Customer visit: packaging line integrator

They build lines for makers of printed board panels and will fit our unit into each line they sell. They want a six-axis collaborative arm with a vacuum gripper, delivered as a complete conveyor workcell. It takes panels off an infeed belt, fills two stacks and lets the panels go singly onto outgoing belts. Volume is 120 cells a year.

**Panels:** 194 mm wide, 578 or 335 mm long, 4 to 6 mm thick, about 700 kg/m³. Each lane takes one length and must buffer at least 130 mm of stack. The printed faces must not be dragged under the weight of a stack. Operators must change the length setting without tools.

**Arm:** 12 kg on the flange, gripper included, and at least 7.5 kg of goods in the gripper. Reach is 1.3 m from the base axis with the tool pointing down. The flange is ISO 9409-1-50-4-M6, because they add their own tools. The arm must be IP54 against board dust and splashes. The pace is eight panels a minute.

**Site:**
- Panels arrive 790 mm above the floor and leave at 770 to 780 mm.
- Floor space is 2.8 x 2.1 m, not counting the arm's sweep.
- Mass is at most 500 kg, for their pallet trucks.
- The cell stands without floor anchors.
- Supply is 230 V single phase, 2700 W at most, and air at 7 bar.
- Belts are wiped down wet every shift.
- People work beside the cell with no fence, so ISO 10218 and ISO/TS 15066 apply.

**Money:** works cost of about €45,000 a cell, with no more than €25,000 of special tooling in all.

**Our side:** we are a medium-sized automation builder with machining, sheet metal, welding, coating, electronics and assembly. Outside suppliers cover castings of every kind, forgings, mouldings, extrusions, gears, springs, printed parts and standard automation components.

---

**How long the arm must be**

The flange reach of 1.3 m is not the hardest case. The arm also has to lift a panel over the stack guides, so I lay out the floor first.

The infeed belt runs along the left side and the two outgoing lanes lie on the right. The arm stands between them on a pedestal, with its mounting face 750 mm up and its shoulder axis 340 mm above that. Hanging the arm from a portal would free the floor, but it needs a tall, stiff frame and puts the heaviest unit overhead. The pedestal wins on cost and mass.

The centre of the long-panel stack is 1143 mm from the base axis. The tallest guide ends 1192 mm above the floor. The cups are 375 mm from the flange, and the flange is 120 mm from the second wrist axis. With 50 mm of clearance the wrist is 647 mm above the shoulder. With the tool down, the wrist's steps and the forearm's offset put the flange 160 mm aside and 130 mm further out. That leaves √(1143² − 160²) − 130 = 1002 mm, so the links must span √(1002² + 647²) = 1193 mm. Links sized only for the 1.3 m reach would total 1160 mm and fail here. I choose 760 and 610 mm, 1370 mm together, so the elbow stays well bent. The last wrist step adds 130 mm, which gives 1.5 m at shoulder height.

A fork-shaped elbow would keep the links in one plane but stop the arm folding. I set the upper arm 200 mm to one side of the base axis and the forearm 30 mm. Tubes of 120 and 95 mm diameter then pass with 170 − 60 − 47.5 = 62 mm between them.

**Torque without backlash**

The stack guides leave 1.5 mm at each panel edge. A planetary gear with 3 arcmin of backlash at the shoulder would move the tool 0.00087 × 1500 = 1.3 mm, nearly all of that. I buy hollow strain wave units with crossed roller bearings instead, and put frameless 48 V motors behind them.

The shoulder's continuous torque is set by its drive current: 36 A × 0.16 N m/A × 161 × 0.6 = 556 N m. I estimate up to 445 N m static at full stretch with goods in the cups. The elbow gives 2.9 × 161 × 0.6 = 280 N m against an estimated 195. The base gives 415 N m and carries no gravity load. The wrists are limited by their gears to 64 N m, against an estimated 53 to 59 on the first two. At 3300 rpm the large joints turn at 123°/s and the wrists at 196°/s.

Each joint has a spring-applied brake. Through the gear the shoulder's holds at least 5 × 161 = 805 N m. The gear's losses raise the torque at which it slips, perhaps past the gear's 841 N m peak, so that must be measured, and a weaker brake chosen if need be. A motor encoder and an output encoder sit at the rear of each joint, with the drive board behind them, under a flat cap everywhere but at the base. All six joints follow one pattern in three gear sizes, and the wrist housing is used three times.

**Housings and links on a small tooling budget**

Die-casting tools for six housing shapes would go far past €25,000. Milling hollow housings from solid wastes most of the billet. Sand-cast A356 needs only patterns and cores. It asks for 4 mm walls, 2 mm of stock on the seats, and openings that support the core. The links are drawn 6061 tube with turned collars, bonded and pinned in a jig that holds the joint axes parallel. At its bored and pinned end the upper tube sees about 33 MPa at the shoulder's 841 N m peak, even with no help from the collar. Three times that at the pin holes' edges, 99 MPa, is well under the alloy's yield of 276; at the static 445 N m it is 52, against a fatigue strength of about 95.

Links join by spigot, socket and radial countersunk screws. Three pins let each joint fit one way only. A silicone band covers them.

The pedestal is sized by stiffness. A 194 x 5 mm steel tube, 488 mm long, lets the tool drop about 0.22 mm at 1.5 m under 841 N m. A 114 x 5 mm tube would give 1.2 mm. The frame is welded from S235 hollow section. The arm's seat and the feeder rail pads are machined after welding, because welding moves them.

**Gripping one panel and releasing one panel**

Eight 50 mm bellows cups cover 166 x 282 mm, so they fit the short panel. At 0.6 bar they draw 8 × 1963 mm² × 0.06 N/mm² = 942 N. Backing plates steady the panel. A bistable valve and a non-return valve keep the vacuum during a stop.

For release I consider a pusher that slides the lowest panel out. A 150 mm stack of long panels weighs 115 N, so the pusher would drag printed faces under that load. Instead, each end of the stack has a twin air cylinder. Its upper finger presses a rubber pad on the panels above, and its lower finger draws back a blade, so the lowest panel drops free. The two pads hold 2 × 120 N × 0.6 = 144 N.

Each lane has one fixed feeder and one on rails. The sliding one carries its half of the stack guide with it and is clamped by hand knobs.

The infeed is a modular plastic belt between stainless plates, since it is wiped wet. Stop bar and guides stand 1 mm above the belt, so they catch 3 mm of the thinnest panel. Slots give ±3 mm for setting that gap.

**Lines, stops and assembly**

A harness of loose single cores runs through the hollow joints from board to board. A 30 mm hose outside the arm carries air to the gripper through five holders. Two supplies of 2000 and 480 W feed the cell; at about 92% efficiency that draws 2700 W, or 11.7 A.

Both stop buttons act on two channels. The drives ramp down, the brakes close, and then a contactor cuts motors, brake coils and belts. A small slide low in the frame is open to the hand. It moves only during setting, at 1.5 bar, where its 32 mm piston gives 120 N, under the 140 N that ISO/TS 15066 allows on a hand.

The frame is welded, machined and coated first. Each joint's motor, brake and read heads are built as a cartridge on the bench and enter the housing from the output side. Cabinets, conveyor and feeders go on the frame next. Then the arm goes together from base to wrist, with the harness threaded on the way, and the gripper and the hose follow. Caps give access to the boards for service, except at the base, where the arm must be lifted off its pins.

**Check against the brief**

- 12 kg on the flange: not shown. On estimated link masses the wrist's 59 N m comes within 8% of its gear's 64, so links and gripper must be weighed, and the gripper shortened if they are too heavy.
- 7.5 kg of goods: met at 8.7 kg, with the gripper estimated at 3.3 kg. At 7.5 kg the wrist carries about 59 − 1.2 × 9.81 × 0.495 = 53 N m. A full 12 kg in the cups would overload the wrist; that is the price of a long gripper.
- Reach of 1.3 m: met, 1.5 m at shoulder height, and the tall guide is cleared.
- ISO flange: met, with four M6 on a 50 mm circle, a 63 mm boss, a 31.5 mm recess and a 6 mm pin hole.
- Stack of 130 mm: met for room, with about 150 mm in each lane. To hold 130 mm of long panels, 100 N, the pads need a friction of 100 / 240 = 0.42, which is to be tested.
- Both panel lengths: met, with 1.5 mm at each guide face.
- Thickness of 4 to 6 mm: to be tested. With 4 mm panels the pads cover only the upper 2 mm of the second panel's edge.
- No dragging under a stack: not met. The pads can hold the stack, but nothing lifts it off the lowest panel before the blades slide out from under its ends, over about 10 mm. Before release each blade must be made to sink first, leaving the stack on the pads, and only then draw back; how far is to be found by trial.
- Length change without tools: met, by the clamp knobs. The sliding feeders leave no room for long panels in both lanes at once; the integrator must be asked whether that is needed.
- Belt heights: met, 790 mm in and 774 mm out.
- Floor space: met, about 2.51 x 1.85 m of the 2.8 x 2.1 m, over knobs, hoses and vibrators.
- 500 kg: met on an estimate of 410 kg, to be weighed.
- No anchors: to be tested. With the centre of mass an estimated 480 mm inside the nearest feet, 410 × 9.81 × 0.48 = 1930 N m resists the 841 N m peak.
- 230 V and 2700 W: met. Both supplies at full output would draw just that, but the controller keeps the arm under 30 A, or 1440 W. With 72 W for the brakes that makes (1440 + 72 + 480) / 0.92 = 2165 W. Air at 7 bar: met, regulated to 6.
- Wet wiping: not met, because the cabinets beside the belts are open to splashes, as told under IP54 below. The infeed's plates, shaft and belt are stainless or plastic and the outgoing belts are PVC. Bare or blackened steel would rust beside them, and zinc plating would not last, so the feeders' rails, carriages, saddles and roller axles are stainless, and so are the screws along the belts. Only the vibrators' highly stressed bolts are not: they have a zinc-flake coating. The nuts set into sheets and tubes and a few sleeves are still plated or blackened, and how they last is to be tested.
- Eight panels a minute: to be tested with nobody near. The planned moves total 6.3 s, but they leave out setting the panel down in the stack. While anyone is near, the arm must slow, and the pace is not met: even at half speed the two swings add 3 s, and 9.3 s is over the 7.5 s allowed. Does the integrator need eight a minute even then?
- IP54 on the arm: to be tested. Every cap has a gasket and every turning gap a seal. The cabinets have vents and open grommets and are only IP20. Near wet cloths and dust that risks shock and fire, so before release both must be closed to IP54 and their cooling worked out anew.
- Work without a fence: not met. At the stack's 1.14 m, the planned swing of 129° in 1.5 s means 2.25 / 1.5 × 1.14 = 1.7 m/s on average, too fast to strike a chest. Before release, safety scanners must be added that slow the arm before anyone comes within reach, to a speed allowed by contact forces measured in each installation. Their places and fields have to be worked out from the arm's sweep, the time it takes to slow, and the machines that stand beside the cell.
- Works cost and tooling: not costed, so neither €45,000 nor €25,000 is shown. Both must be added up from quotes and from our hours at 120 cells a year. Sand castings, the repeated wrist, tube links and laser-cut sheet serve them.

The model does not yet have the changes called for above: its blades still draw back without sinking first, its cabinets still have vents and open grommets, and there are no safety scanners.

Two more weak spots stay open. The joints have no hard stops, so only software limits protect the harness; these must be made safety-rated, or stops added. The outer hose has slack only for this cell's work and comes off for the full joint ranges. If the integrator needs air there too, it must be longer.

design.py (build123d, millimetres) builds the pieces and their assembly, and ends with product, the parts list, where each made piece names the folder of its shop programs. Part 1 of 5:

FILE: design.py
"""Six-axis collaborative arm, 12 kg, with a vacuum gripper, in its conveyor workcell."""

import math
from collections import defaultdict
from contextlib import contextmanager
from functools import cache
from types import SimpleNamespace as Sizes

from build123d import *


# ---------------------------------------------------------------- the arm's axes
ARM_AT = (462, 580, 750)  # middle of the mounting face
SHOULDER_HEIGHT = 340
UPPER_ARM = 760
FOREARM = 610
WRIST_STEP = 130  # wrist 1 to wrist 2, and wrist 2 to wrist 3
FLANGE_REACH = 120  # wrist 2's axis to the tool flange
UPPER_ARM_OFFSET = 200  # along the shoulder's axis, from the base's
FOREARM_OFFSET = 30
BASE_TURN = -17
UPPER_ARM_LEAN = 20.5  # from upright
FOREARM_LEAN = 148.5
WRIST_LEAN = 2.5  # of wrist 2's axis, from upright
TOOL_TURN = 6  # from +x
PAYLOAD = 12  # on the flange, the gripper included: that leaves 8.7 kg of goods in the cups

# ---------------------------------------------------------------- couplings between links
# A socket slides over a close spigot. Three radial pins let it fit one way only and share the shear with the countersunk screws; a band covers both.
# A pin is pressed into the spigot alone. Its hole in the socket or tube leaves 0.15 all round, for 0.05 of error in each of the two jigs;
# retaining compound that yields to a puller fills that gap, so that the pin bears without play
WRIST_COUPLING = Sizes(name="small", d=110, spigot=95, depth=14, rim=6.5, screw=4, length=12, count=8)
FOREARM_COUPLING = Sizes(name="forearm", d=110, spigot=95, depth=18, rim=8, screw=5, length=12, count=12)
ELBOW_COUPLING = Sizes(name="medium", d=146, spigot=134, depth=16, rim=8, screw=5, length=12, count=12)
ROOT_COUPLING = Sizes(name="root", d=160, spigot=146, depth=18, rim=10, screw=6, length=16, count=12)
BASE_COUPLING = Sizes(name="large", d=186, spigot=172, depth=18, rim=10, screw=6, length=16, count=12)
PIN = Sizes(d=6, length=12, outer_hole=6.3, lead_in=0.5, turns=(0, 90, 270), tube_turns=(90, 270))
BAND, BAND_GRIP = 1.5, 0.3  # depth of the cover band's seat, and how far the band is under its size
SUNK = 0.4  # radial screw heads below the band's seat
TURNING_GAP = 0.5
FIT = 0.04  # off a pilot, or a seat for retaining compound
PRESS = 0.03  # off a hole that grips a dowel, or on a seat that grips a ring
SLIDE = 0.06  # off a spigot or a motor cup
BOND = 0.1  # off a seat for epoxy
PIN_LAND = 0.2  # what is left of a relieved pin's width, as a share of its diameter
LEAD_IN = 0.8
EDGE = 0.3  # on bought rings

# ---------------------------------------------------------------- joint modules, z = 0 at the reducer's flange
WRIST_REAR = Sizes(name="small", spindle=20, flats=18.6, tip=18, bore=15.5, bearing=32, brake=56, brake_t=12, brake_pcd=48, brake_screw=20, skirt_screw=30,
                   ring=32, tube=14, tube_bore=11, bush=16, pillar_pcd=66, board=74, board_hole=14, brake_grams=150,
                   amps=8, peak_amps=12, phase_pitch=3.5)
ARM_REAR = Sizes(name="large", spindle=35, flats=33, tip=32, bore=28, bearing=47, brake=83, brake_t=16, brake_pcd=74, brake_screw=25, skirt_screw=30,
                 ring=51, tube=22, tube_bore=18, bush=25, pillar_pcd=94, board=104, board_hole=22, brake_grams=400,
                 amps=36, peak_amps=55, phase_pitch=6)
# gear_nm and peak: the largest average and the repeated peak torque of the reducer's high-torque series. Each brake, through its ratio, slips below that peak.
SMALL = Sizes(name="small", motor="small", coupling=WRIST_COUPLING, rear=WRIST_REAR, frame=20, ratio=100, efficiency=0.65, gear_nm=64, peak=107, gear_grams=1100,
              flange=95, flange_t=8, pcd=84, screw=3, length=20, body=74, depth=25.5, out_z=19, overall=51.5, bore=21, shaft=26,
              out_d=62, out_pcd=46, out_count=8, out_screw=4, out_length=10, in_d=34, in_pcd=27.5, in_screw=3, drum=12, web=5,
              stator=70, stack=18, coil=5, gap_d=51, rotor_bore=40, motor_nm=1.25, stator_grams=270, rotor_grams=112,
              cup=78, cup_t=3, ledge=9, cap=104, cap_pcd=92, cap_screw=3, speed=180, brake_nm=1, lead=1.8, lead_hole=5.5, lead_r=30.5, cable_way=45.5)
MEDIUM = Sizes(name="medium", motor="medium", coupling=ELBOW_COUPLING, rear=ARM_REAR, frame=32, ratio=160, efficiency=0.6, gear_nm=281, peak=484, gear_grams=3500,
               flange=138, flange_t=11, pcd=128, screw=4, length=25, body=115, depth=32.5, out_z=25, overall=65.5, bore=36, shaft=44,
               out_d=97, out_pcd=72, out_count=12, out_screw=5, out_length=12, in_d=54, in_pcd=45, in_screw=4, drum=16, web=6,
               stator=100, stack=18, coil=6, gap_d=75, rotor_bore=62, motor_nm=2.9, stator_grams=570, rotor_grams=208,
               cup=119, cup_t=4, ledge=10, cap=137, cap_pcd=123, cap_screw=4, speed=120, brake_nm=2.5, lead=2.6, lead_hole=7, lead_r=44.5, cable_way=59)
LARGE = Sizes(name="large", motor="large", coupling=BASE_COUPLING, rear=ARM_REAR, frame=40, ratio=160, efficiency=0.6, gear_nm=586, peak=841, gear_grams=6100,
              flange=175, flange_t=14, pcd=158, screw=6, length=30, body=140, depth=40, out_z=30, overall=79, bore=46, shaft=55,
              out_d=118, out_pcd=88, out_count=12, out_screw=6, out_length=16, in_d=64, in_pcd=55, in_screw=4, drum=16, web=8,
              stator=115, stack=25, coil=6.5, gap_d=87, rotor_bore=72, motor_nm=4.3, stator_grams=920, rotor_grams=367,
              cup=145, cup_t=4, ledge=12, cap=174, cap_pcd=126, cap_screw=4, speed=120, brake_nm=5, lead=3, lead_hole=7.8, lead_r=46.5, cable_way=73)
LONG = Sizes(**vars(LARGE) | dict(motor="long", stack=50, drum=26, motor_nm=8.2, stator_grams=1470, rotor_grams=683))  # the shoulder's
MODULES = (SMALL, MEDIUM, LARGE, LONG)
MOTOR_RPM, TORQUE_CONSTANT = 3300, 0.16  # all four are wound to order for this speed on 48 V; N m for each ampere rms
BEARING_WIDTH = 7
RING_WIDTH = 4
ENCODER_PLATE = 4
PILOT, PILOT_PLAY = 2, 0.1  # depth of the motor cup's recess for the encoder plate, and what comes off the plate's skirt
NOTCH = 10  # in the encoder plate's skirt, for leads
READER = (10.5, 22, 4)
READER_GAP, READER_HOLE = 0.6, 2.2  # the heads read at 0.2 to 1.0; the pilot and the close screw holes keep them within 0.15
HEAT_BLOCK = Sizes(width=40, depth=15, y=-34.5, gap=0.8, pad=1, pitch=24)  # under the bridge of a large board; its pad as cut, and squeezed to the gap
BOARD_PILLAR = 10
BOARD_T = 1.6
SOCKET_TURNS = {"Brake": 215, "Motor encoder": 120, "Output encoder": 140, "CAN in": 24, "CAN out": 160, "Tool": 334}  # on the board's rim; supply at 0
MOTOR_TURN = 90
NOTCH_TURNS = (MOTOR_TURN, SOCKET_TURNS["Motor encoder"], SOCKET_TURNS["Brake"])
SEAL_CORD, SEAL_GLAND = 2, 1.78  # a light squeeze, as the seal turns
CAP_T, CAP_EDGE = 4, 2
GASKET_T, GASKET_GAP = 1, 0.8  # as cut, and squeezed
for r in (WRIST_REAR, ARM_REAR):
    r.skirt = r.board - 2  # of the encoder plate
    r.skirt_length = r.brake_t + RING_WIDTH + 2
    r.notch_r = r.brake / 2 + 3
for j in MODULES:
    j.lip = j.out_z + 2  # the housing's end
    j.lip_bore = j.flange + 1
    j.input_z = j.out_z + 1 - j.overall
    j.stack_z = j.input_z - 2 - j.stack  # the stator's shoulder
    j.wall_z = j.stack_z - j.coil - 1.5
    j.brake_z = j.wall_z - BEARING_WIDTH - 1
    j.plate_z = j.brake_z - j.rear.skirt_length
    j.board_z = j.plate_z - ENCODER_PLATE - BOARD_PILLAR
    j.tube_end = j.plate_z - ENCODER_PLATE - RING_WIDTH - 1

# ---------------------------------------------------------------- housings: z along the joint toward its output, the branch along +x
WALL = 4
STOCK = 2  # left on cast seats for the cutter
CAP_FRAME = 7  # depth of the rim and lugs under a cap
SHOULDER = Sizes(module=LONG, drive=True, front=98, back=103, belly=95, branch=BASE_COUPLING, reach=117, blend=3)
ELBOW = Sizes(module=MEDIUM, drive=True, front=80, back=73, belly=73.5, branch=FOREARM_COUPLING, reach=97, blend=6)
WRIST = Sizes(module=SMALL, drive=True, front=58, back=71, belly=56, branch=WRIST_COUPLING, reach=WRIST_STEP - 58 - TURNING_GAP, blend=2)
LOWER_KNUCKLE = Sizes(module=LARGE, drive=False, front=UPPER_ARM_OFFSET - SHOULDER.front - TURNING_GAP, back=88, belly=94, branch=ROOT_COUPLING, reach=116, blend=3)
UPPER_KNUCKLE = Sizes(module=MEDIUM, drive=False, front=UPPER_ARM_OFFSET - FOREARM_OFFSET - ELBOW.front - TURNING_GAP, back=78, belly=74.5, branch=ELBOW_COUPLING, reach=100, blend=2)
BASE_HEIGHT = SHOULDER_HEIGHT - SHOULDER.reach - TURNING_GAP
BASE_FLANGE = (220, 20)
BASE_PCD = 203
BASE_PAD = Sizes(reach=108, width=56, height=48, z=48, hole=25, pitch=(36, 32))  # seat of the arm's connector, toward -x
UPPER_TUBE = 120
FORE_TUBE = 95
TUBE_WALL = 3
TUBE_SEAT = 0.4  # bored out of the wall at each end
SLEEVE = 36  # bonded length of a collar inside its tube
ROOT_COLLAR = Sizes(coupling=ROOT_COUPLING, tube=UPPER_TUBE, rim=4, height=22)
TOP_COLLAR = Sizes(coupling=ELBOW_COUPLING, tube=UPPER_TUBE, rim=10, height=24)
FORE_COLLAR = Sizes(coupling=WRIST_COUPLING, tube=FORE_TUBE, rim=3, height=12)
ELBOW_COLLAR = Sizes(**vars(FORE_COLLAR) | dict(coupling=FOREARM_COUPLING))
UPPER_TUBE_LENGTH = UPPER_ARM - LOWER_KNUCKLE.reach - ROOT_COLLAR.height - UPPER_KNUCKLE.reach - TOP_COLLAR.height
FORE_TUBE_LENGTH = FOREARM - ELBOW.reach - WRIST.reach - 2 * FORE_COLLAR.height
# ISO 9409-1-50-4-M6: four M6 on a 50 circle at 45 degrees to the pin, a 31.5 H7 recess, a 6 H7 pin hole, a 63 h8 boss
TOOL = Sizes(pcd=50, count=4, recess=31.5, recess_depth=6.2, boss=63, boss_height=6.5, body=86, length=FLANGE_REACH - WRIST.front - TURNING_GAP, socket_z=40,
             spot_face=(12, 0.6), socket_pitch=0.5)

# ---------------------------------------------------------------- hose and gripper
HOSE = 30
HOLDER = Sizes(d=46, width=16, stand=26, pitch=22)
BRACKET = Sizes(length=120, width=32, t=4, heel=38, holder=45)
SADDLE = 8  # a band's saddle over its tube
MOUNT_PLATE = (92, 10)
PILOT_SHANK = 25
SPINE = (80, 4, 305)  # side, wall, length
CARRIER = (160, 290, 6)
CARRIER_Z = MOUNT_PLATE[1] + SPINE[2]
CUP_ROWS = (-58, 58)
CUP_COLUMNS = (-116, -40, 40, 116)
CUP_D = 50
CUP_REACH = 54
BACKING = Sizes(height=180, width=146, t=4, y=78, stand=40, pitch=44)

# ---------------------------------------------------------------- the frame: x to the right, y to the back, from its near corner
TUBE, NARROW, FRAME_WALL = 90, 40, 3
FRAME_X, FRAME_Y, FRAME_Z = 1470, 1370, 145
DECK = FRAME_Z + TUBE  # top of the base rails
CROSS_Y = 745
FOOT_INSET, FOOT_D, FOOT_T, FOOT_STUD = 122, 184, 20, 200
FOOT_PLATE = (100, 20)
PEDESTAL = Sizes(d=194, wall=5, top=250, top_t=15, seat_stock=1, foot=(280, 216), foot_t=12)
CONVEYOR_TOP, CONVEYOR_Y, CONVEYOR_WIDTH = 600, 800, 334  # its stand
STAND_X, STAND_END, STAND_Y, STAND_TOP, STAND_MIDDLE = FRAME_X - TUBE, 1815, 1460, 620, 672
POST, SEAT_PLATE = 60, (70, 130, 10)
POST_YS = (CROSS_Y, FRAME_Y - TUBE / 2)
LOW_XS, LOW_RAIL = (1010, 1130), (60, 40)

# ---------------------------------------------------------------- cabinets, each from its own near lower left corner
SHEET, LIP = 2, 22
CABINET_AT, CABINET = (8, 22, DECK), (604, 443, 415)
DOOR_X = 218  # the hinges' axis
DOOR_HINGES, DOOR_LOCK = (67, 348), (556, 212)
LAMP_X, LAMP_TOP, LAMP_PITCH = 32, 313, 38
LAMP_PLATE, ENTRY_PLATE = ((9, 55), (21, 345)), ((64, 192), (21, 345))
ENTRY = Sizes(x=126, z=181, width=76, height=88, depth=18)
STOP_AT, INLET_AT = (42, 376), (130, 376)
# IEC 60320 C20, 16 A, for a C19 plug of 28 x 20
INLET = Sizes(recess=(29, 21.5), depth=20, blade=(5, 2), blade_pitch=(13, 8), cut_out=(32.5, 25), pitch=42, flange=(60, 48), flange_t=3, shroud=(35, 30), height=18, behind=20)
HINGE_POST = Sizes(x=196.5, side=12, zs=(30, 385), screws=(65, 207.5, 350))
REAR_AT, REAR_CABINET = (FRAME_X, 0, FRAME_Z + 5), (STAND_END - FRAME_X, 700, STAND_TOP - TUBE - FRAME_Z - 5)
REAR_DOOR_X, REAR_HINGES, REAR_LOCK, VENT = 324, (83, 306), (110, 46), Sizes(x=200, z=220, side=150)
HINGE = Sizes(leaf=17, height=30, t=4, stand=6, pitch=(22, 16))

# ---------------------------------------------------------------- blue conveyor, tank and transfer bed
SIDE_PLATE = Sizes(ys=(790, 1800), top=775, t=4)
NOSE_D, NOSE_Z, NOSE_YS = 50, 760, (822, 1770)
SPROCKET_D, DRIVE_Y, DRIVE_Z, DRIVE_SHAFT = 90, 847, 668, (20, -28, 470)
SPROCKET = Sizes(teeth=22, width=16, hub=44, length=32, xs=(22, 108, 194, 280))
SHAFT_KEY = Sizes(side=6, length=28, in_shaft=3.5, in_hub=2.8)  # DIN 6885 A, for a 20 shaft
SNUB_AT = (935, 698)  # a roller behind the sprockets, which wraps the belt 160 degrees round them
NOSE_TAKE_UP = 7  # the far nose slides so far each way, which is a row of the belt
BELT_WIDTH, BELT_T, BELT_SKIN, BELT_PITCH = 305, 5, 1.2, 12.7
# Stop bar and guides are set on a 1 mm shim, with the belt lying on its bed
BED_DROP, GUIDE_GAP, GUIDE_SETTING = 0.4, 1, 3
BED_TOP = NOSE_Z + NOSE_D / 2 - BED_DROP
GUIDE_UNDERSIDE = BED_TOP + BELT_T + GUIDE_GAP
GUIDE_RAIL, POST_BAR, POST_GAP, POST_PAD = (12, 20), 20, 30, Sizes(side=25, t=5)
GUIDE_Z = GUIDE_UNDERSIDE + GUIDE_RAIL[1] / 2
POST_ZS, POST_SCREWS, STOP_SCREWS = (622, GUIDE_Z + 17), (658, 737), (622, 737)
NEAR_POSTS, FAR_POSTS = (980, 1378, 1665), (1490, 1665)
NEAR_GUIDE, FAR_GUIDE = Sizes(x=3, ys=(868, 1730), rod=66), Sizes(x=297, ys=(1410, 1760), rod=180)
STOP_BAR = Sizes(y=850, section=(20, 40), length=700, fence=550)
STOP_BAR.z = GUIDE_UNDERSIDE + STOP_BAR.section[1] / 2
NIP_GUARD = Sizes(y=802, height=35, foot=30, side_gap=2, screw_y=822, pitch=180)  # its edge stands 4 from the belt, where that runs in under the sprockets
BED = Sizes(x=720, ys=(500, 1400), z=620, width=80, height=120)
TANK = Sizes(x=165, z=385, d=200, ys=(520, 1330), saddles=(960, 1180), feet=110)
DUCT = Sizes(x=1335, ys=(650, 1560), z=548, width=88, height=70)

# ---------------------------------------------------------------- feeders: x from a side plate's front end, z from its underside, y from its inner face
FEEDER_X, FEEDER_Z = 1395, 668
FEEDERS = ((31, 1), (628, -1), (1000, 1), (1354, -1))  # y of the inner face, and the side on which the belt runs
FEEDER_PLATE = Sizes(length=1040, height=182, t=6, lip_from=200, lip=26, flare=25, corner=12)
FEEDER_FEET = (30, 375)
ROLLER_D, ROLLER_XS, ROLLER_Z, GREEN_BELT = 88, (52, 985), 60, (6, 71, 2)
CROWN = 0.4  # the rollers' outer thirds taper by so much, which keeps the belt in the middle
DRUM_FLANGE = Sizes(d=62, t=6, pin=5, pitch=50)  # its two pins take the drum motor's torque
FEEDER_BED = Sizes(xs=(115, 925), width=76, height=60, wall=4, screws=(160, 540, 750, 890))
RAIL_YS, RAIL_WIDTH, RAIL_HEIGHT, RAIL_PITCH, CARRIAGE_HEIGHT, SADDLE_T = (140, 1250), 23, 18, 60, 33, 8
RAIL_PAD = Sizes(width=30, bar=10, seat=7)
MAGAZINE_XS = (80, 20)  # by lane: the two halves of a magazine face each other squarely
# The goods are 194 wide, 578 or 335 long by lane, and 4 to 6 thick, which leaves 1.5 to each guide face
MAGAZINE = Sizes(length=205, web=92, wing=65, t=4, corner=8, z=222, tall=302, short=150)
# The escapement under each half of a magazine: a blade carries the stack, and a pad holds all but the lowest while the blade draws back
SEPARATOR = Sizes(width=28, length=50, zs=(190, 257), stand=25, screws=(198, 249.5), bore=16, piston=8, guide=16, stroke=12, finger=10, blade_reach=14, pad_reach=6, blade_z=213, pad_z=233, newtons=120)
BLADE = Sizes(width=80, ys=(-8, 18), t=3, screws=(0, 9))
# A pad rests 1 behind the guide face. Play, rubber and the half's lean take under 6 of its 12 stroke, so the pair holds 144 N; a full stack weighs 115 N
GRIP_PAD = Sizes(d=12, t=5, spacer=8, stud=15)
# Two through bolts, at 25 kN each, clamp a vibrator's foot to the side plate and the bed's wall: the joint slips at 7.5 kN, three times the greatest force.
# They are of class 12.9 and, like their nuts, have a zinc-flake coating
VIBRATOR = Sizes(newtons=2500, bolt=10, bolt_length=120, pitch=130, foot_width=26, foot_t=16, sleeve_d=20, sleeve_bore=10.5, sleeve_length=75)


# ---------------------------------------------------------------- materials, and the list of pieces
ALUMINIUM, CASTING, ALU_SHEET = "aluminium 6061-T6", "aluminium A356", "aluminium 5052-H32"
STEEL, SHEET_STEEL, SHAFT_STEEL, STAINLESS = "mild steel S235", "steel DC01", "steel C45", "stainless steel 304"
SILVER, WHITE, BLACK, ANODISED = "#c4c3c1 paint", "#dddddb paint", "#1c1c1e paint", "aluminium"
PIECES = {}
CLEARANCE = {2: 2.4, 3: 3.4, 4: 4.5, 5: 5.5, 6: 6.6, 8: 9, 10: 11}
PITCH = {2: 0.4, 3: 0.5, 4: 0.7, 5: 0.8, 6: 1, 8: 1.25, 10: 1.5, 12: 1.5, 20: 1.5, 22: 1.5, 24: 3}
BEND_RADIUS = {2: 2, 3: 4, 4: 5, 5: 7, 6: 9}  # inside, by the sheet's thickness
UP, DOWN, LEFT, RIGHT, FRONT, BACK = (0, 0, 1), (0, 0, -1), (-1, 0, 0), (1, 0, 0), (0, -1, 0), (0, 1, 0)
ON, UNDER = (Align.CENTER, Align.CENTER, Align.MIN), (Align.CENTER, Align.CENTER, Align.MAX)
HERE = Location()


def made(name, material, finish, **more):
    PIECES[name] = {"folder": name.lower().replace(" ", "_"), "material": material, "finish": finish, **more}


def bought(name, sold_as, material, finish, grams, **more):
    PIECES[name] = {"bought": sold_as, "material": material, "finish": finish, "grams": grams, **more}


def xyz(vector):
    return [round(v, 4) for v in vector]


def point(place, x=0, y=0, z=0):
    return (place * Pos(x, y, z)).position


def heading(place, way=UP):
    return point(place, *way) - place.position


def threads(spots, d, depth, male=False, pitch=None):
    return [{"male": male, "d": d, "pitch": pitch or PITCH[d], "from": xyz(s.position), "to": xyz(point(s, z=-depth))} for s in spots]


# ---------------------------------------------------------------- features
# A spot is the place of a screw or a hole: its z points out of the work.
def facing(way, points):
    return [Plane(p, z_dir=way).location for p in points]


def circle_of(pcd, count, z, way=UP, start=0):
    turns = [math.radians(start + 360 * k / count) for k in range(count)]
    return facing(way, [(pcd / 2 * math.cos(a), pcd / 2 * math.sin(a), z) for a in turns])


def radial(d, turns, z):
    return [Rot(0, 0, turn) * Pos(d / 2, 0, z) * Rot(0, 90, 0) for turn in turns]


def around(d, count, z):
    return radial(d, [360 * (k + 0.5) / count for k in range(count)], z)


def shifted(spots, by):
    return [s * Pos(0, 0, by) for s in spots]


def within(place, spots):
    return [place * s for s in spots]


def holes(spots, d, depth):
    with Locations(*spots):
        Cylinder(d / 2, depth, align=UNDER, mode=Mode.SUBTRACT)


def clearance_holes(spots, screw, depth):
    holes(spots, CLEARANCE[screw], depth)


def slots(spots, along, travel, screw, depth):
    """Each lets its screw go `travel` either way along a direction."""
    with BuildSketch(*[Plane(s.position, x_dir=along, z_dir=heading(s)) for s in spots], mode=Mode.PRIVATE) as outlines:
        SlotCenterToCenter(2 * travel, CLEARANCE[screw])
    extrude(outlines.sketch, amount=depth, dir=heading(spots[0], DOWN), mode=Mode.SUBTRACT)


def countersunk_holes(spots, screw, depth):
    """For ISO 10642 heads, 2.24 d across."""
    top, low = 1.12 * screw + 1, CLEARANCE[screw] / 2
    with Locations(*shifted(spots, 1)):
        Cone(low, top, top - low, align=UNDER, mode=Mode.SUBTRACT)
    clearance_holes(spots, screw, depth)


def disc(d, z0, z1, mode=Mode.ADD, at=HERE):
    with Locations(at * Pos(0, 0, min(z0, z1))):
        Cylinder(d / 2, abs(z1 - z0), align=ON, mode=mode)


def block(xs, ys, zs, mode=Mode.ADD):
    with Locations(tuple(sum(span) / 2 for span in (xs, ys, zs))):
        Box(*(abs(b - a) for a, b in (xs, ys, zs)), mode=mode)


def profile(*corners, plane=Plane.XZ):
    """A closed outline. A corner's third number is its chamfer or, if negative, its radius."""
    with BuildSketch(plane) as sketch:
        with BuildLine():
            Polyline(*[c[:2] for c in corners], close=True)
        make_face()
        for u, v, size in (c for c in corners if len(c) == 3):
            corner = sketch.vertices().sort_by_distance((u, v, 0))[0]
            if size > 0:
                chamfer(corner, size)
            else:
                fillet(corner, -size)
    return sketch.sketch


def centred(sizes, less=0):
    return [((less - size) / 2, (size - less) / 2) for size in sizes]


def slab(us, vs, t, radius, plane=Plane.XY, mode=Mode.ADD):
    """A rectangle with round corners, t thick along the plane's normal."""
    corners = [(us[0], vs[0]), (us[1], vs[0]), (us[1], vs[1]), (us[0], vs[1])]
    extrude(profile(*[(*c, -radius) for c in corners], plane=plane), amount=t, dir=plane.z_dir, mode=mode)


def flange(a, b, out, toward, leg, t, angle=90):
    """A bend and a straight leg, on the edge a to b of a sheet's inner face."""
    a, b, out, toward, r = Vector(a), Vector(b), Vector(out), Vector(toward), BEND_RADIUS[t]
    sin, cos = math.sin(math.radians(angle)), math.cos(math.radians(angle))
    inner, outer = (r * sin, r - r * cos), ((r + t) * sin, r - (r + t) * cos)
    with BuildSketch(Plane(a, x_dir=out, z_dir=out.cross(toward))) as section:
        with BuildLine():
            CenterArc((0, r), r, -90, angle)
            Polyline(inner, *[(u + leg * cos, v + leg * sin) for u, v in (inner, outer)], outer)
            CenterArc((0, r), r + t, -90, angle)
            Line((0, 0), (0, -t))
        make_face()
    extrude(section.sketch, amount=(b - a).length, dir=(b - a).normalized())


def make_ring(bore, d, length, edge=0):
    """Bushes, bearing rings, spacers, bands and plain tubes."""
    with BuildPart() as ring:
        disc(d, 0, length)
        disc(bore, 0, length, Mode.SUBTRACT)
        if edge:
            chamfer(ring.edges().filter_by(GeomType.CIRCLE), edge)
    return ring.part


# ---------------------------------------------------------------- standard screws and nuts
# Cap screws are of class 12.9. Beside the belts, which are wiped wet, cap and countersunk screws are stainless, of class 80, but for the vibrators' bolts.
# All screws on the arm, the gripper and the feeders go in with thread locker.
CAP, SUNK_HEAD, BUTTON, GRUB = "ISO4762", "ISO10642", "ISO7380", "ISO4026"
SCREW_NAMES = {CAP: "Cap screw", SUNK_HEAD: "Countersunk screw", BUTTON: "Button screw", GRUB: "Set screw"}
SCREW_FINISHES = {CAP: "zinc steel", SUNK_HEAD: "blackened steel", BUTTON: "stainless", GRUB: "stainless"}
CAP_HEAD = {2: 3.8, 3: 5.5, 4: 7, 5: 8.5, 6: 10, 8: 13, 10: 16}
KEY = {2: 1.5, 3: 2.5, 4: 3, 5: 4, 6: 5, 8: 6, 10: 8}
WASHER = {6: (6.4, 12, 1.6), 10: (10.5, 20, 2)}  # ISO 7089: bore, outside, thickness


def make_screw(standard, d, length):
    r, tip = d / 2, 0.1 * d
    head = {CAP: [(r, 0), (CAP_HEAD[d] / 2, 0), (CAP_HEAD[d] / 2, d, tip), (0, d)],
            GRUB: [(r, 0), (0, 0)],
            SUNK_HEAD: [(r, -0.62 * d), (1.12 * d, 0), (0, 0)],
            BUTTON: [(r, 0), (0.87 * d, 0), (0.87 * d, 0.55 * d, -0.42 * d), (0, 0.55 * d)]}[standard]
    with BuildPart() as screw:
        revolve(profile((0, -length), (r, -length, tip), *head), Axis.Z)
        with BuildSketch(Plane.XY.offset(head[-1][1])):
            RegularPolygon(KEY[d] / 2 * {CAP: 1, GRUB: 0.6}.get(standard, 0.8), 6, major_radius=False)
        extrude(amount=-0.4 * d, mode=Mode.SUBTRACT)
    return screw.part


def make_nut(d, across, height):
    with BuildPart() as nut:
        with BuildSketch():
            RegularPolygon(across / 2, 6, major_radius=False)
            Circle(d / 2, mode=Mode.SUBTRACT)
        extrude(amount=height)
    return nut.part


def make_lock_nut(d, across, height, collar):
    with BuildPart() as nut:
        add(make_nut(d, across, height))
        revolve(profile((d / 2, height), (across / 2 - 0.5, height), (across / 2 - 0.5, height + collar, 1), (d / 2, height + collar)), Axis.Z)
    return nut.part


CLINCH = {3: (4.2, 6.3, 1.5), 4: (5.4, 7.9, 2), 6: (8.7, 11, 4)}  # shank, body, height
CLINCHED = {}  # sheet piece: its nuts, as (spots on the screw's side, thread, thickness)
RIVET_NUT = Sizes(body=9, head=11.5, length=12.5, thread=7)


def clinch_holes(name):
    for spots, d, t in CLINCHED[name]:
        holes(spots, CLINCH[d][0], t)


def make_clinch_nut(d):
    shank, body, height = CLINCH[d]
    with BuildPart() as nut:
        revolve(profile((d / 2, -0.9), (shank / 2, -0.9), (shank / 2, 0), (body / 2, 0), (body / 2, height), (d / 2, height)), Axis.Z)
    return nut.part


def rivet_holes(spots, wall):
    top, low = RIVET_NUT.head / 2 + 1, RIVET_NUT.body / 2
    with Locations(*shifted(spots, 1)):
        Cone(low, top, top - low, align=UNDER, mode=Mode.SUBTRACT)
    holes(spots, RIVET_NUT.body, wall)


def make_rivet_nut():
    """M6, with a flush head, as long as it is when set. The collar that folds out behind the wall is left off"""
    n = RIVET_NUT
    with BuildPart() as nut:
        revolve(profile((3.6, 0), (n.head / 2, 0), (n.body / 2, (n.body - n.head) / 2), (n.body / 2, -n.length, 0.4), (3, -n.length), (3, n.thread - n.length), (3.6, n.thread - n.length)), Axis.Z)
    return nut.part


def make_weld_stud():
    with BuildPart() as stud:
        disc(6.5, 0, 1)
        disc(5, 1, 12)
    return stud.part


for d in CLINCH:
    PIECES[f"Clinch nut M{d}"] = {"bought": f"CLINCH M{d}"}
bought("Rivet nut", "blind rivet nut M6, countersunk head, sheet 1.7-4.5, steel", STEEL, "zinc steel", 3.5, threads=threads([Pos(0, 0, RIVET_NUT.thread - RIVET_NUT.length)], 6, RIVET_NUT.thread))
bought("Earth stud", "weld stud M5 x 12, ISO 13918 PT, steel 4.8, copper plated", STEEL, "copper", 2, threads=threads([Pos(0, 0, 12)], 5, 11, male=True))


def make_stud(d, length):
    with BuildPart() as stud:
        disc(d, 0, -length)
    return stud.part


def make_dowel(d, length):
    with BuildPart() as pin:
        revolve(profile((0, 0), (d / 2, 0, 0.5), (d / 2, length, 0.5), (0, length)), Axis.Z)
    return pin.part


def make_relieved_pin(d, length):
    """Its upper half locates along y only, so that the pitch of the two pins may stray."""
    with BuildPart() as pin:
        add(make_dowel(d, length))
        for side in (-1, 1):
            block((side * PIN_LAND * d / 2, side * d), (-d, d), (length / 2, length), Mode.SUBTRACT)
    return pin.part


def make_pull_pin():
    """ISO 8735; z = 0 is the end with the thread for the puller."""
    with BuildPart() as pin:
        revolve(profile((0, -PIN.length), (PIN.d / 2, -PIN.length, 0.5), (PIN.d / 2, 0, 0.3), (0, 0)), Axis.Z)
        holes([HERE], 3.3, 6)
    return pin.part


def make_pillar(length):
    """A male-female M3 hexagon standoff; its stud points to -z."""
    with BuildPart() as pillar:
        with BuildSketch():
            RegularPolygon(2.75, 6, major_radius=False)
        extrude(amount=length)
        disc(3, 0, -6)
        disc(3, length, length - 6, Mode.SUBTRACT)
    return pillar.part


# ================================================================ the arm: joint modules
def flange_spots(j, z):
    return circle_of(j.pcd, 12, z, start=15)


def output_spots(j, z):
    return circle_of(j.out_pcd, j.out_count, z)


def hub_dowel_spots(j, z):
    """Two, and not opposite, so that the hub fits one way only."""
    return circle_of(j.out_pcd, j.out_count, z, start=180 / j.out_count)[:j.out_count // 2:j.out_count // 2 - 1]


def hub_dowel_places(j):
    """The pilot centres the hub, so the dowels' ends in the reducer are relieved along the radius and bear only round the axis"""
    return [Plane(s.position, x_dir=(s.position.X, s.position.Y, 0), z_dir=DOWN).location for s in hub_dowel_spots(j, j.out_z + j.web)]


def input_spots(j, z):
    return circle_of(j.in_pcd, 6, z, DOWN)


def brake_spots(rear, z):
    return circle_of(rear.brake_pcd, 3, z, DOWN)


def pillar_spots(rear, z, way=DOWN):
    return circle_of(rear.pillar_pcd, 3, z, way, start=60)


def skirt_spots(rear, z):
    return circle_of(rear.pillar_pcd, 3, z, DOWN, start=30)


def heat_block_spots(z):
    return facing(UP, [(u * HEAT_BLOCK.pitch / 2, HEAT_BLOCK.y, z) for u in (-1, 1)])


def lead_spot(j):
    """Where the motor's leads go straight back through the cup's floor."""
    return Rot(0, 0, MOTOR_TURN) * Pos(j.lead_r, 0, j.wall_z)


def cap_spots(j, z):
    return circle_of(j.cap_pcd, 4, z, DOWN, start=45)


def reader_spots(x, z):
    return facing(DOWN, [(x + 7, y, z) for y in (-8, 8)])


def reader_place(rear):
    return Rot(0, 0, SOCKET_TURNS["Motor encoder"]) * Pos(rear.ring / 2 + READER_GAP, 0, 0)


def make_reducer_case(j):
    """Flexspline, housing and the outer ring of the crossed roller bearing."""
    with BuildPart() as case:
        revolve(profile((j.shaft / 2 + 0.45, -j.depth), (j.body / 2, -j.depth, LEAD_IN), (j.body / 2, 0), (j.flange / 2, 0), (j.flange / 2, j.flange_t),
                        (j.body / 2, j.flange_t), (j.body / 2, j.out_z - 3, LEAD_IN), (j.out_d / 2 + 0.1, j.out_z - 3), (j.out_d / 2 + 0.1, 2), (j.shaft / 2 + 0.45, 2)), Axis.Z)
        clearance_holes(flange_spots(j, j.flange_t), j.screw, j.flange_t)
    return case.part


def make_reducer_output(j):
    """Circular spline and the inner ring of the crossed roller bearing."""
    with BuildPart() as output:
        revolve(profile((j.shaft / 2 + 0.1, 2.3), (j.out_d / 2, 2.3), (j.out_d / 2, j.out_z, 0.5), (j.shaft / 2 + 0.1, j.out_z)), Axis.Z)
        holes(output_spots(j, j.out_z), j.out_screw, 1.75 * j.out_screw)
        holes(hub_dowel_spots(j, j.out_z), j.out_screw + 0.02, j.web + 1)
    return output.part


def make_wave_generator(j):
    with BuildPart() as shaft:
        revolve(profile((j.bore / 2, j.input_z), (j.in_d / 2, j.input_z, 0.5), (j.in_d / 2, -j.depth - 0.4), (j.shaft / 2, -j.depth - 0.4),
                        (j.shaft / 2, j.out_z + 1, 0.5), (j.bore / 2, j.out_z + 1)), Axis.Z)
        holes(input_spots(j, j.input_z), j.in_screw, 5)
    return shaft.part


def make_stator(j):
    low, high, outer, inner = j.stack_z, j.stack_z + j.stack, j.stator / 2 - 2, j.gap_d / 2 + 1.3
    with BuildPart() as stator:
        revolve(profile((j.gap_d / 2, low), (inner, low), (inner, low - j.coil, -1.5), (outer, low - j.coil, -1.5), (outer, low), (j.stator / 2, low),
                        (j.stator / 2, high), (outer, high), (outer, high + j.coil, -1.5), (inner, high + j.coil, -1.5), (inner, high), (j.gap_d / 2, high)), Axis.Z)
        with Locations((0, 0, low)), PolarLocations(j.gap_d / 2, 18):
            Box(2.4, 1.2, j.stack, align=ON, mode=Mode.SUBTRACT)  # slot mouths
    return stator.part


def make_rotor(j):
    with BuildPart() as rotor:
        disc(j.gap_d - 1.2, j.stack_z - 2, j.input_z)
        disc(j.rotor_bore, j.stack_z - 2, j.input_z, Mode.SUBTRACT)
        with Locations((0, 0, j.stack_z - 2)), PolarLocations(j.gap_d / 2, 20):
            Box(5, 0.6, j.stack + 4, align=ON, mode=Mode.SUBTRACT)  # between the magnets
    return rotor.part


def make_rotor_shaft(j):
    """Piloted on the wave generator; carries the magnet ring, the rear bearing, the brake disc on two flats, and the motor's encoder ring."""
    r, top, drum = j.rear, j.input_z + 4, j.input_z - j.drum
    seat, collar, disc_z, tip_z = (j.rotor_bore - FIT) / 2, j.rotor_bore / 2 + 2, j.brake_z + 1, j.plate_z + RING_WIDTH + 1
    with BuildPart() as shaft:
        revolve(profile((r.bore / 2, j.plate_z + 1), ((r.tip + PRESS) / 2, j.plate_z + 1, 0.3), ((r.tip + PRESS) / 2, tip_z), (r.spindle / 2 - 0.2, tip_z), (r.spindle / 2 - 0.2, disc_z - 0.5),
                        ((r.spindle - FIT) / 2, disc_z), ((r.spindle - FIT) / 2, j.wall_z + 0.4), (r.spindle / 2 + 0.8, j.wall_z + 0.4),
                        (r.spindle / 2 + 0.8, drum), (seat, drum, 0.5), (seat, j.input_z),
                        (collar, j.input_z), (collar, top), (j.in_d / 2 + FIT / 2, top, 0.5), (j.in_d / 2 + FIT / 2, j.input_z), (j.bore / 2, j.input_z),
                        (j.bore / 2, drum + 3), (r.bore / 2, drum + 3)), Axis.Z)
        for side in (-1, 1):
            block((-r.spindle, r.spindle), (side * r.flats / 2, side * r.spindle), (tip_z, j.brake_z - 1), Mode.SUBTRACT)
        clearance_holes(input_spots(j, drum), j.in_screw, j.drum)
    return shaft.part


def make_motor_cup(j):
    """Clamped under the reducer's flange; reducer pilot, stator seat and bearing seat are bored in one chucking. The recess behind centres the encoder plate."""
    r, outer, step = j.rear, (j.cup - SLIDE) / 2, -j.depth - 1
    narrow = min(outer - 0.5, j.stator / 2 + 3)
    with BuildPart() as cup:
        revolve(profile((r.bearing / 2 - 1.5, j.brake_z), (r.skirt / 2, j.brake_z), (r.skirt / 2, j.brake_z - PILOT, EDGE), (narrow, j.brake_z - PILOT, LEAD_IN),
                        (narrow, step - 3), (outer, step - 3, 0.3), (outer, -j.cup_t), (j.flange / 2, -j.cup_t),
                        (j.flange / 2, 0), ((j.body + FIT) / 2, 0, 0.5), ((j.body + FIT) / 2, step), ((j.stator + FIT) / 2, step, 0.5), ((j.stator + FIT) / 2, j.stack_z),
                        (j.stator / 2 - 1.5, j.stack_z), (j.stator / 2 - 1.5, j.wall_z), ((r.bearing + FIT) / 2, j.wall_z, 0.5), ((r.bearing + FIT) / 2, j.wall_z - BEARING_WIDTH),
                        (r.bearing / 2 - 1.5, j.wall_z - BEARING_WIDTH)), Axis.Z)
        clearance_holes(flange_spots(j, 0), j.screw, j.cup_t)
        holes(brake_spots(r, j.brake_z) + skirt_spots(r, j.brake_z), 3, j.wall_z - j.brake_z)
        holes([lead_spot(j)], j.lead_hole, j.wall_z - j.brake_z)
    return cup.part


def make_lead_sleeve(j):
    return make_ring(j.lead_hole - 1, j.lead_hole - FIT, j.wall_z - j.brake_z)


def make_brake(rear):
    """Coil, springs, armature and end plate; z = 0 is the face on the motor cup."""
    with BuildPart() as brake:
        hub, pocket, t = rear.spindle / 2 + 2.5, rear.brake_pcd / 2 - 4, rear.brake_t
        revolve(profile((hub, 0), (rear.brake / 2, 0), (rear.brake / 2, -t, 0.5), (hub, -t), (hub, -5.1), (pocket, -5.1), (pocket, -1.9), (hub, -1.9)), Axis.Z)
        countersunk_holes(brake_spots(rear, -t), 3, t)
    return brake.part


def make_brake_disc(rear):
    with BuildPart() as lining:
        disc(rear.brake_pcd - 9, -2, -5)
        disc(rear.spindle + 4, -1, -rear.brake_t + 2)
        with BuildSketch():
            Circle(rear.spindle / 2 - 0.17)
            Rectangle(2 * rear.spindle, rear.flats + 0.05, mode=Mode.INTERSECT)
        extrude(amount=-rear.brake_t, mode=Mode.SUBTRACT)
    return lining.part


def make_rotor_bearing_inner(rear):
    return make_ring(rear.spindle, rear.spindle + 4, BEARING_WIDTH, EDGE)


def make_rotor_bearing_outer(rear):
    """With its balls and seals."""
    return make_ring(rear.spindle + 4.1, rear.bearing, BEARING_WIDTH, EDGE)


def make_encoder_ring(rear, bore):
    """Pressed against a shoulder; two M3 screws in its jacking holes push it off again."""
    with BuildPart() as ring:
        add(make_ring(bore, rear.ring, RING_WIDTH, EDGE))
        holes(circle_of((bore + rear.ring) / 2, 2, RING_WIDTH), 2.5, RING_WIDTH)
    return ring.part


def make_tube_bush(rear):
    return make_ring(rear.tube + 0.02, rear.bush, ENCODER_PLATE, EDGE)


def make_encoder_plate(rear):
    """Carries the read heads, the cable tube's bush and the board. Its skirt is piloted in the motor cup, and takes the board's heat there."""
    r, bore, t = (rear.skirt - PILOT_PLAY) / 2, rear.brake / 2 + 1, ENCODER_PLATE
    with BuildPart() as plate:
        revolve(profile((rear.bush / 2, -t), (r, -t), (r, rear.skirt_length, EDGE), (bore, rear.skirt_length, EDGE), (bore, 0), (rear.bush / 2, 0)), Axis.Z)
        with BuildSketch(Plane.XY.offset(-t)):
            with Locations(*[Rot(0, 0, turn) * Pos(rear.notch_r + NOTCH, 0) for turn in NOTCH_TURNS]):
                SlotCenterToCenter(2 * NOTCH, NOTCH)
        extrude(amount=t + rear.skirt_length, mode=Mode.SUBTRACT)
        clearance_holes(skirt_spots(rear, -t), 3, t + rear.skirt_length)
        holes(pillar_spots(rear, -t), 3, 9)
        holes(within(reader_place(rear), reader_spots(0, -t)), READER_HOLE, t)
        if rear is ARM_REAR:
            countersunk_holes(heat_block_spots(0), 3, t)
    return plate.part


def make_heat_block():
    """From the encoder plate, at z = 0, back to the thermal vias under the bridge."""
    b = HEAT_BLOCK
    with BuildPart() as riser:
        block((-b.width / 2, b.width / 2), (b.y - b.depth / 2, b.y + b.depth / 2), (0, b.gap - BOARD_PILLAR))
        holes(heat_block_spots(0), 3, BOARD_PILLAR)
    return riser.part


def make_heat_pad():
    with BuildPart() as pad:
        Box(HEAT_BLOCK.width, HEAT_BLOCK.depth, HEAT_BLOCK.pad, align=ON)
    return pad.part


def make_board_grommet(rear):
    """Keeps the harness off the board's edge."""
    r = rear.board_hole / 2
    with BuildPart() as grommet:
        revolve(profile((r - 1, -1, -0.6), (r + 1, -1), (r + 1, 0), (r, 0), (r, BOARD_T), (r + 1, BOARD_T), (r + 1, BOARD_T + 1), (r - 1, BOARD_T + 1, -0.6)), Axis.Z)
    return grommet.part


def make_read_head(hole):
    depth, width, t = READER
    with BuildPart() as head:
        slab((0, depth), (-width / 2, width / 2), t, 1)
        holes(reader_spots(0, 0), hole, t)
    return head.part


def make_drive_board(rear):
    with BuildPart() as board:
        disc(rear.board, 0, BOARD_T)
        disc(rear.board_hole, 0, BOARD_T, Mode.SUBTRACT)
        holes(pillar_spots(rear, BOARD_T, UP), 3.2, BOARD_T)
    return board.part


def pin_seats(spots, depth):
    """Reamed to grip, behind a lead-in."""
    r, cone = (PIN.d - PRESS) / 2, PIN.lead_in + 1
    with Locations(*shifted(spots, 1)):
        Cone(r, r + cone, cone, align=UNDER, mode=Mode.SUBTRACT)
    holes(spots, 2 * r, depth)


def spigot_holes(coupling, z):
    c = coupling
    holes(around(c.spigot, c.count, z), c.screw, c.rim + 1)
    pin_seats(radial(c.spigot - SLIDE, PIN.turns, z), c.rim + 1)


def socket_pin_spots(coupling):
    return radial(coupling.d - 2 * BAND - 2 * SUNK, PIN.turns, -coupling.depth / 2)


def socket_spots(coupling):
    """About z, with the socket's mouth at z = 0 and its floor below."""
    return around(coupling.d - 2 * BAND - 2 * SUNK, coupling.count, -coupling.depth / 2)


def make_output_hub(j):
    """Screwed and dowelled to the reducer's output: the spigot for the next link, and the groove of the joint's seal."""
    c, land, root = j.coupling, j.lip_bore / 2 - 0.3, j.lip_bore / 2 - SEAL_GLAND
    top, floor, spigot, bore = j.lip + TURNING_GAP + c.depth, j.out_z + j.web, (c.spigot - SLIDE) / 2, (j.rear.tube + BOND) / 2
    with BuildPart() as hub:
        revolve(profile((bore, j.out_z + 1.5), (j.shaft / 2 + 1.5, j.out_z + 1.5), (j.shaft / 2 + 1.5, j.out_z), ((j.out_d + FIT) / 2, j.out_z), ((j.out_d + FIT) / 2, j.out_z - 2, 0.3),
                        (j.body / 2 + 1.5, j.out_z - 2), (j.body / 2 + 1.5, j.lip - 8), (land, j.lip - 8, LEAD_IN), (land, j.lip - 5.4), (root, j.lip - 5.4), (root, j.lip - 2.6),
                        (land, j.lip - 2.6), (land, j.lip - 0.5), (spigot, j.lip), (spigot, top, LEAD_IN), (c.spigot / 2 - c.rim, top), (c.spigot / 2 - c.rim, floor), (bore, floor, 0.3)), Axis.Z)
        clearance_holes(output_spots(j, floor), j.out_screw, j.web)
        holes(hub_dowel_spots(j, floor), j.out_screw - PRESS, j.web)
        spigot_holes(c, top - c.depth / 2)
    return hub.part


def make_joint_seal(j):
    with BuildPart() as seal:
        Torus(j.lip_bore / 2 - SEAL_GLAND + SEAL_CORD / 2, SEAL_CORD / 2)
    return seal.part


def make_cable_tube(j):
    """Turns with the output: it shields the harness from the rotor and brings the output's angle to the rear."""
    r, floor, seat, ring = j.rear, j.out_z + j.web, j.tube_end + RING_WIDTH, (j.rear.tube - 0.5 + PRESS) / 2
    with BuildPart() as tube:
        revolve(profile((r.tube_bore / 2, j.tube_end, 0.3), (ring, j.tube_end, 0.5), (ring, seat), (r.tube / 2 - FIT / 2, seat), (r.tube / 2 - FIT / 2, floor),
                        (r.tube / 2 + 3, floor), (r.tube / 2 + 3, floor + 2), (r.tube_bore / 2, floor + 2, LEAD_IN)), Axis.Z)
    return tube.part


def cap_frame(j, plane, outer):
    """The rim and the four lugs that a cap seals on."""
    with BuildSketch(plane) as frame:
        Circle(outer / 2)
        Circle(j.cap / 2 - 5, mode=Mode.SUBTRACT)
        with PolarLocations((j.cap_pcd + outer) / 4, 4, start_angle=45):
            SlotCenterToCenter((outer - j.cap_pcd) / 2, 3 * j.cap_screw)
        Circle(outer / 2, mode=Mode.INTERSECT)
    return frame.sketch


def make_cap(j):
    with BuildPart() as cap:
        revolve(profile((0, -CAP_T), (j.cap / 2, -CAP_T, -CAP_EDGE), (j.cap / 2, 0), (0, 0)), Axis.Z)
        countersunk_holes(cap_spots(j, -CAP_T), j.cap_screw, CAP_T)
    return cap.part


def make_cap_gasket(j):
    with BuildPart() as gasket:
        extrude(cap_frame(j, Plane.XY, j.cap), amount=GASKET_T)
        clearance_holes(cap_spots(j, 0), j.cap_screw, GASKET_T)
    return gasket.part


def make_cover_band(coupling):
    """Stretched on by 3 per cent; drawn only a few tenths tight, as it sits"""
    return make_ring(coupling.d - 2 * (BAND + BAND_GRIP), coupling.d, coupling.depth)

for j in MODULES:
    reducer = f"strain wave reducer, light high-torque hollow unit {j.frame} with crossed roller bearing, {j.ratio} to 1, {j.gear_nm} N m, bore {j.bore}"
    reducer += f", flange cut to {j.flange} to order" * (j is MEDIUM)
    motor = f"frameless torque motor {j.stator} x {j.stack}, bore {j.rotor_bore}, {j.motor_nm} N m, 48 V, wound for {MOTOR_RPM} rpm"
    bought(f"Reducer case {j.name}", reducer, "alloy steel", "grey steel", round(0.68 * j.gear_grams))
    bought(f"Reducer output {j.name}", reducer, "bearing steel", "bright steel", round(0.22 * j.gear_grams), threads=threads(output_spots(j, j.out_z), j.out_screw, 1.75 * j.out_screw))
    bought(f"Wave generator {j.name}", reducer, "alloy steel", "bright steel", round(0.1 * j.gear_grams), threads=threads(input_spots(j, j.input_z), j.in_screw, 5))
    bought(f"Stator {j.motor}", motor, "laminated silicon steel, potted copper", "copper", j.stator_grams)
    bought(f"Rotor {j.motor}", motor, "steel ring with neodymium magnets", "nickel", j.rotor_grams)
    bought(f"Joint seal {j.name}", f"O-ring {math.floor(j.lip_bore - 2 * SEAL_GLAND)} x {SEAL_CORD}, NBR, PTFE coated, greased", "rubber NBR", "black rubber", 2)
    bought(f"Lead sleeve {j.name}", f"silicone sleeving {j.lead_hole - 1:g} x 0.5, cut to length", "silicone", "white rubber", 0.1)
    brake = f"spring-applied brake {j.brake_nm} N m, 24 V, thin hollow type {j.rear.brake} x {j.rear.brake_t}"
    bought(f"Brake {j.name}", brake, STEEL, "zinc steel", round(0.9 * j.rear.brake_grams))
    bought(f"Brake disc {j.name}", brake, "steel hub with linings", "black plastic", round(0.1 * j.rear.brake_grams))
    bought(f"Hub dowel {j.name}", f"relieved locating pin {j.out_screw} m6 x {2 * j.web}", "bearing steel", "bright steel", round(0.008 * j.out_screw ** 2 * j.web, 1))
    made(f"Drive board {j.name}", "FR4", "green")
    made(f"Rotor shaft {j.motor}", SHAFT_STEEL, "blackened steel")
    made(f"Motor cup {j.motor}", ALUMINIUM, ANODISED)
    made(f"Output hub {j.name}", ALUMINIUM, ANODISED)
    made(f"Cable tube {j.motor}", ALUMINIUM, ANODISED)
    made(f"Cap {j.name}", ALUMINIUM, SILVER)
    made(f"Cap gasket {j.name}", "rubber NBR", "#b4b4b4 rubber")
for r in (WRIST_REAR, ARM_REAR):
    bearing = f"thin section ball bearing {61800 + r.spindle // 5}, {r.spindle} x {r.bearing} x {BEARING_WIDTH}, sealed"
    bought(f"Rotor bearing inner {r.name}", bearing, "bearing steel", "bright steel", round(0.3 * r.spindle))
    bought(f"Rotor bearing outer {r.name}", bearing, "bearing steel", "bright steel", round(0.6 * r.spindle))
    bought(f"Motor encoder ring {r.name}", f"magnetic encoder ring {r.ring}, ground bore {r.tip} H6, incremental", STEEL, "black plastic", round(0.6 * r.ring))
    bought(f"Output encoder ring {r.name}", f"magnetic encoder ring {r.ring}, ground bore {r.tube - 0.5} H6, absolute 18 bit", STEEL, "black plastic", round(0.7 * r.ring))
    bought(f"Tube bush {r.name}", f"wrapped plain bush {r.tube} x {r.bush}, PTFE lined, cut to {ENCODER_PLATE} long", "phosphor bronze", "bronze", 2)
    bought(f"Board grommet {r.name}", f"thin open grommet for a {r.board_hole} hole in {BOARD_T} mm board", "silicone", "black rubber", round(0.02 * r.board_hole, 1))
    made(f"Encoder plate {r.name}", ALUMINIUM, ANODISED)
made("Heat block", ALUMINIUM, ANODISED)
bought("Heat pad", f"insulating gap pad {HEAT_BLOCK.width} x {HEAT_BLOCK.depth} x {HEAT_BLOCK.pad}, 6 W/mK, tacky", "silicone", "#8fa6c4 rubber", 2)
bought("Coupling pin", f"dowel pin with a pulling thread, ISO 8735 {PIN.d} m6 x {PIN.length}", "bearing steel", "bright steel", 2.2)
bought(f"Pillar M3x{BOARD_PILLAR}", f"hexagon standoff M3 x {BOARD_PILLAR}, male-female", "brass C360", "nickel", 2,
       threads=threads([HERE], 3, 6, male=True) + threads([Pos(0, 0, BOARD_PILLAR)], 3, 6))
bought("Motor read head", "magnetic encoder read head, incremental, 5 V", "PBT-GF30", "black plastic", 3, threads=threads(reader_spots(0, 0), 2, READER[2]))
bought("Output read head", "magnetic encoder read head, absolute, with a non-volatile turn counter, BiSS-C, 5 V", "PBT-GF30", "black plastic", 3)
for c in (WRIST_COUPLING, FOREARM_COUPLING, ELBOW_COUPLING, ROOT_COUPLING, BASE_COUPLING):
    made(f"Cover band {c.name}", "silicone", "#bdbcba rubber")


# ================================================================ the arm: castings, tubes and flange
def barrel(h, less, past=0):
    """The swelling body round the joint's axis, `less` inside the skin."""
    j = h.module
    ends = [(j.cap / 2 + 0.5 - less, -h.back - past), (j.coupling.d / 2 - less, h.front + past)]
    with BuildSketch(Plane.XZ) as half:
        with BuildLine():
            Spline(ends[0], (h.belly - less, 0), ends[1])
            Polyline(ends[1], (0, ends[1][1]), (0, ends[0][1]), ends[0])
        make_face()
    return half.sketch


def branch_root(h):
    return min(h.branch.d / 2 - 0.5, h.belly - 4.5)


def branch_place(h):
    """The mouth of the branch's socket, z pointing out of it."""
    return Plane((h.reach, 0, 0), x_dir=UP, z_dir=RIGHT).location


@cache
def skin(name):
    h = HOUSINGS[name]
    with BuildPart() as body:
        revolve(barrel(h, 0), Axis.Z)
        revolve(profile((0, 0), (h.reach, 0), (h.reach, h.branch.d / 2), (0, branch_root(h)), plane=Plane.XY), Axis.X)
        fillet(body.edges(Select.NEW), h.blend)
    return body.part


def drive_ledge(j, seat, top):
    """As cast: the ledge that takes the reducer's screws, and the lip round its flange."""
    face, bore, outer = seat - j.cup_t, j.cup / 2 - STOCK, j.coupling.d / 2 - 1.5
    return profile((bore, face - j.ledge), (outer - 5, face - j.ledge), (outer, face - j.ledge - 5), (outer, top), (j.lip_bore / 2 - STOCK, top),
                   (j.lip_bore / 2 - STOCK, face + STOCK, -3), (bore, face + STOCK))


@cache
def room(name):
    """What the sand core leaves hollow."""
    h = HOUSINGS[name]
    j, c = h.module, h.branch
    neck, throat = h.reach - c.depth - 4, c.spigot / 2 - 3
    with BuildPart() as hollow:
        revolve(barrel(h, WALL, 1), Axis.Z)
        revolve(profile((0, 0), (h.reach + 1, 0), (h.reach + 1, throat), (neck, throat), (neck - 6, branch_root(h) - WALL + 1), (0, branch_root(h) - WALL - 1), plane=Plane.XY), Axis.X)
        if h.drive:
            revolve(drive_ledge(j, h.front - j.lip, h.front + 2), Axis.Z, mode=Mode.SUBTRACT)
        else:
            inner, low = j.coupling.spigot / 2 - 3, h.front - j.coupling.depth - 4
            revolve(profile((inner, low), (inner + 10, low - 10), (inner + 10, h.front + 2), (inner, h.front + 2)), Axis.Z, mode=Mode.SUBTRACT)
        extrude(cap_frame(j, Plane.XY.offset(-h.back - 2), j.cap + 1), amount=CAP_FRAME + 2, mode=Mode.SUBTRACT)
    return hollow.part


def socket(coupling, place):
    """Bore, lead-in, band seat, and screw and pin holes of a coupling."""
    r = coupling.spigot / 2
    cuts = (profile((0, 0), (r + LEAD_IN, 0), (r, -LEAD_IN), (r, -coupling.depth), (0, -coupling.depth)),
            profile((coupling.d / 2 - BAND, 0), (coupling.d / 2 + 2, 0), (coupling.d / 2 + 2, -coupling.depth), (coupling.d / 2 - BAND, -coupling.depth)))
    for cut in cuts:
        revolve(cut.moved(place), Axis(place.position, heading(place)), mode=Mode.SUBTRACT)
    countersunk_holes(within(place, socket_spots(coupling)), coupling.screw, (coupling.d - coupling.spigot) / 2)
    holes(within(place, shifted(socket_pin_spots(coupling), 1)), PIN.outer_hole, (coupling.d - coupling.spigot) / 2 + 1)


def drive_seat(j, top):
    """Lip bore, seat, pilot bore and tapped ring for a joint module."""
    face, r = top - j.lip - j.cup_t, j.lip_bore / 2
    revolve(profile((0, top), (r + LEAD_IN, top), (r, top - LEAD_IN), (r, face), (j.cup / 2 + EDGE, face), (j.cup / 2, face - EDGE), (j.cup / 2, face - j.ledge - 0.5), (0, face - j.ledge - 0.5)), Axis.Z, mode=Mode.SUBTRACT)
    holes(flange_spots(j, face), j.screw, j.ledge)


def make_housing(name):
    h = HOUSINGS[name]
    with BuildPart() as housing:
        add(skin(name))
        add(room(name), mode=Mode.SUBTRACT)
        if h.drive:
            drive_seat(h.module, h.front)
        else:
            socket(h.module.coupling, Pos(0, 0, h.front))
        socket(h.branch, branch_place(h))
        holes(cap_spots(h.module, -h.back), h.module.cap_screw, CAP_FRAME)
    return housing.part


HOUSINGS = {"Shoulder housing": SHOULDER, "Lower knuckle": LOWER_KNUCKLE, "Upper knuckle": UPPER_KNUCKLE, "Elbow housing": ELBOW, "Wrist housing": WRIST}
BASE_BOLTS = circle_of(BASE_PCD, 6, BASE_FLANGE[1], start=30)
DOWEL_TURN = 75
BASE_DOWELS = circle_of(BASE_PCD, 2, 0, DOWN, start=DOWEL_TURN)
PAD_PLACE = Plane((-BASE_PAD.reach, 0, BASE_PAD.z), x_dir=BACK, z_dir=LEFT).location
PAD_SPOTS = facing(UP, [(u * BASE_PAD.pitch[0] / 2, v * BASE_PAD.pitch[1] / 2, 0) for u in (-1, 1) for v in (-1, 1)])


def pad_outline(low):
    p = BASE_PAD
    return profile((-p.width / 2, low), (p.width / 2, low), (p.width / 2, p.z + p.height / 2, -4), (-p.width / 2, p.z + p.height / 2, -4), plane=Plane.YZ.offset(-p.reach))


@cache
def base_skin():
    r, (d, t), p = BASE_COUPLING.d / 2, BASE_FLANGE, BASE_PAD
    with BuildPart() as body:
        revolve(profile((0, 0), (d / 2, 0), (d / 2, t), (r, t), (r, BASE_HEIGHT), (0, BASE_HEIGHT)), Axis.Z)
        extrude(pad_outline(p.z - p.height / 2), amount=25, dir=RIGHT)
    return body.part


@cache
def base_room():
    r = BASE_COUPLING.d / 2 - WALL
    with BuildPart() as hollow:
        revolve(profile((0, -1), (r, -1), (r, BASE_HEIGHT + 1), (0, BASE_HEIGHT + 1)), Axis.Z)
        revolve(drive_ledge(LARGE, BASE_HEIGHT - LARGE.lip, BASE_HEIGHT + 2), Axis.Z, mode=Mode.SUBTRACT)
    return hollow.part


def make_base_housing():
    with BuildPart() as base:
        add(base_skin())
        add(base_room(), mode=Mode.SUBTRACT)
        drive_seat(LARGE, BASE_HEIGHT)
        clearance_holes(BASE_BOLTS, 8, BASE_FLANGE[1])
        holes(BASE_DOWELS, 8, BASE_FLANGE[1])
        holes([PAD_PLACE], BASE_PAD.hole, 24)
        holes(within(PAD_PLACE, PAD_SPOTS), 4, 24)
    return base.part


def make_collar(collar):
    """A tube's end: its sleeve is bonded into the tube and pinned, in a jig that holds the link's two axes parallel, and its spigot goes into a socket."""
    c, sleeve, top = collar.coupling, collar.tube / 2 - TUBE_WALL + TUBE_SEAT - BOND, collar.height + SLEEVE
    bore = min(collar.tube / 2 - TUBE_WALL - 3, c.spigot / 2 - c.rim)
    inside = [(bore, collar.height - 6), (c.spigot / 2 - c.rim, -1)] if bore < c.spigot / 2 - c.rim else []
    with BuildPart() as end:
        revolve(profile((c.spigot / 2 - c.rim, -c.depth), ((c.spigot - SLIDE) / 2, -c.depth, LEAD_IN), ((c.spigot - SLIDE) / 2, 0), (c.d / 2, 0), (c.d / 2, collar.rim, -2),
                        (collar.tube / 2 + 1, collar.height), (sleeve, collar.height), (sleeve, top, LEAD_IN), (bore, top, 0.5), *inside), Axis.Z)
        spigot_holes(c, -c.depth / 2)
        pin_seats(radial(2 * sleeve, PIN.tube_turns, collar.height + SLEEVE / 2), PIN.length)
    return end.part


def tube_pin_spots(d, length):
    """Flush, on the tube's two edges"""
    return [s for z in (SLEEVE / 2, length - SLEEVE / 2) for s in radial(d, PIN.tube_turns, z)]


def make_link_tube(d, length):
    bore = d / 2 - TUBE_WALL
    seat, depth = bore + TUBE_SEAT, SLEEVE + 1
    with BuildPart() as link:
        revolve(profile((seat, 0, 0.5), (d / 2, 0), (d / 2, length), (seat, length, 0.5), (seat, length - depth), (bore, length - depth), (bore, depth), (seat, depth)), Axis.Z)
        holes(tube_pin_spots(d, length), PIN.outer_hole, TUBE_WALL + 1)
    return link.part


TOOL_BOLTS = circle_of(TOOL.pcd, TOOL.count, 0, start=45)
TOOL_PIN = Pos(TOOL.pcd / 2, 0, 0)
TOOL_SOCKET = Plane((0, TOOL.body / 2 - TOOL.spot_face[1], TOOL.socket_z - TOOL.length), z_dir=BACK).location
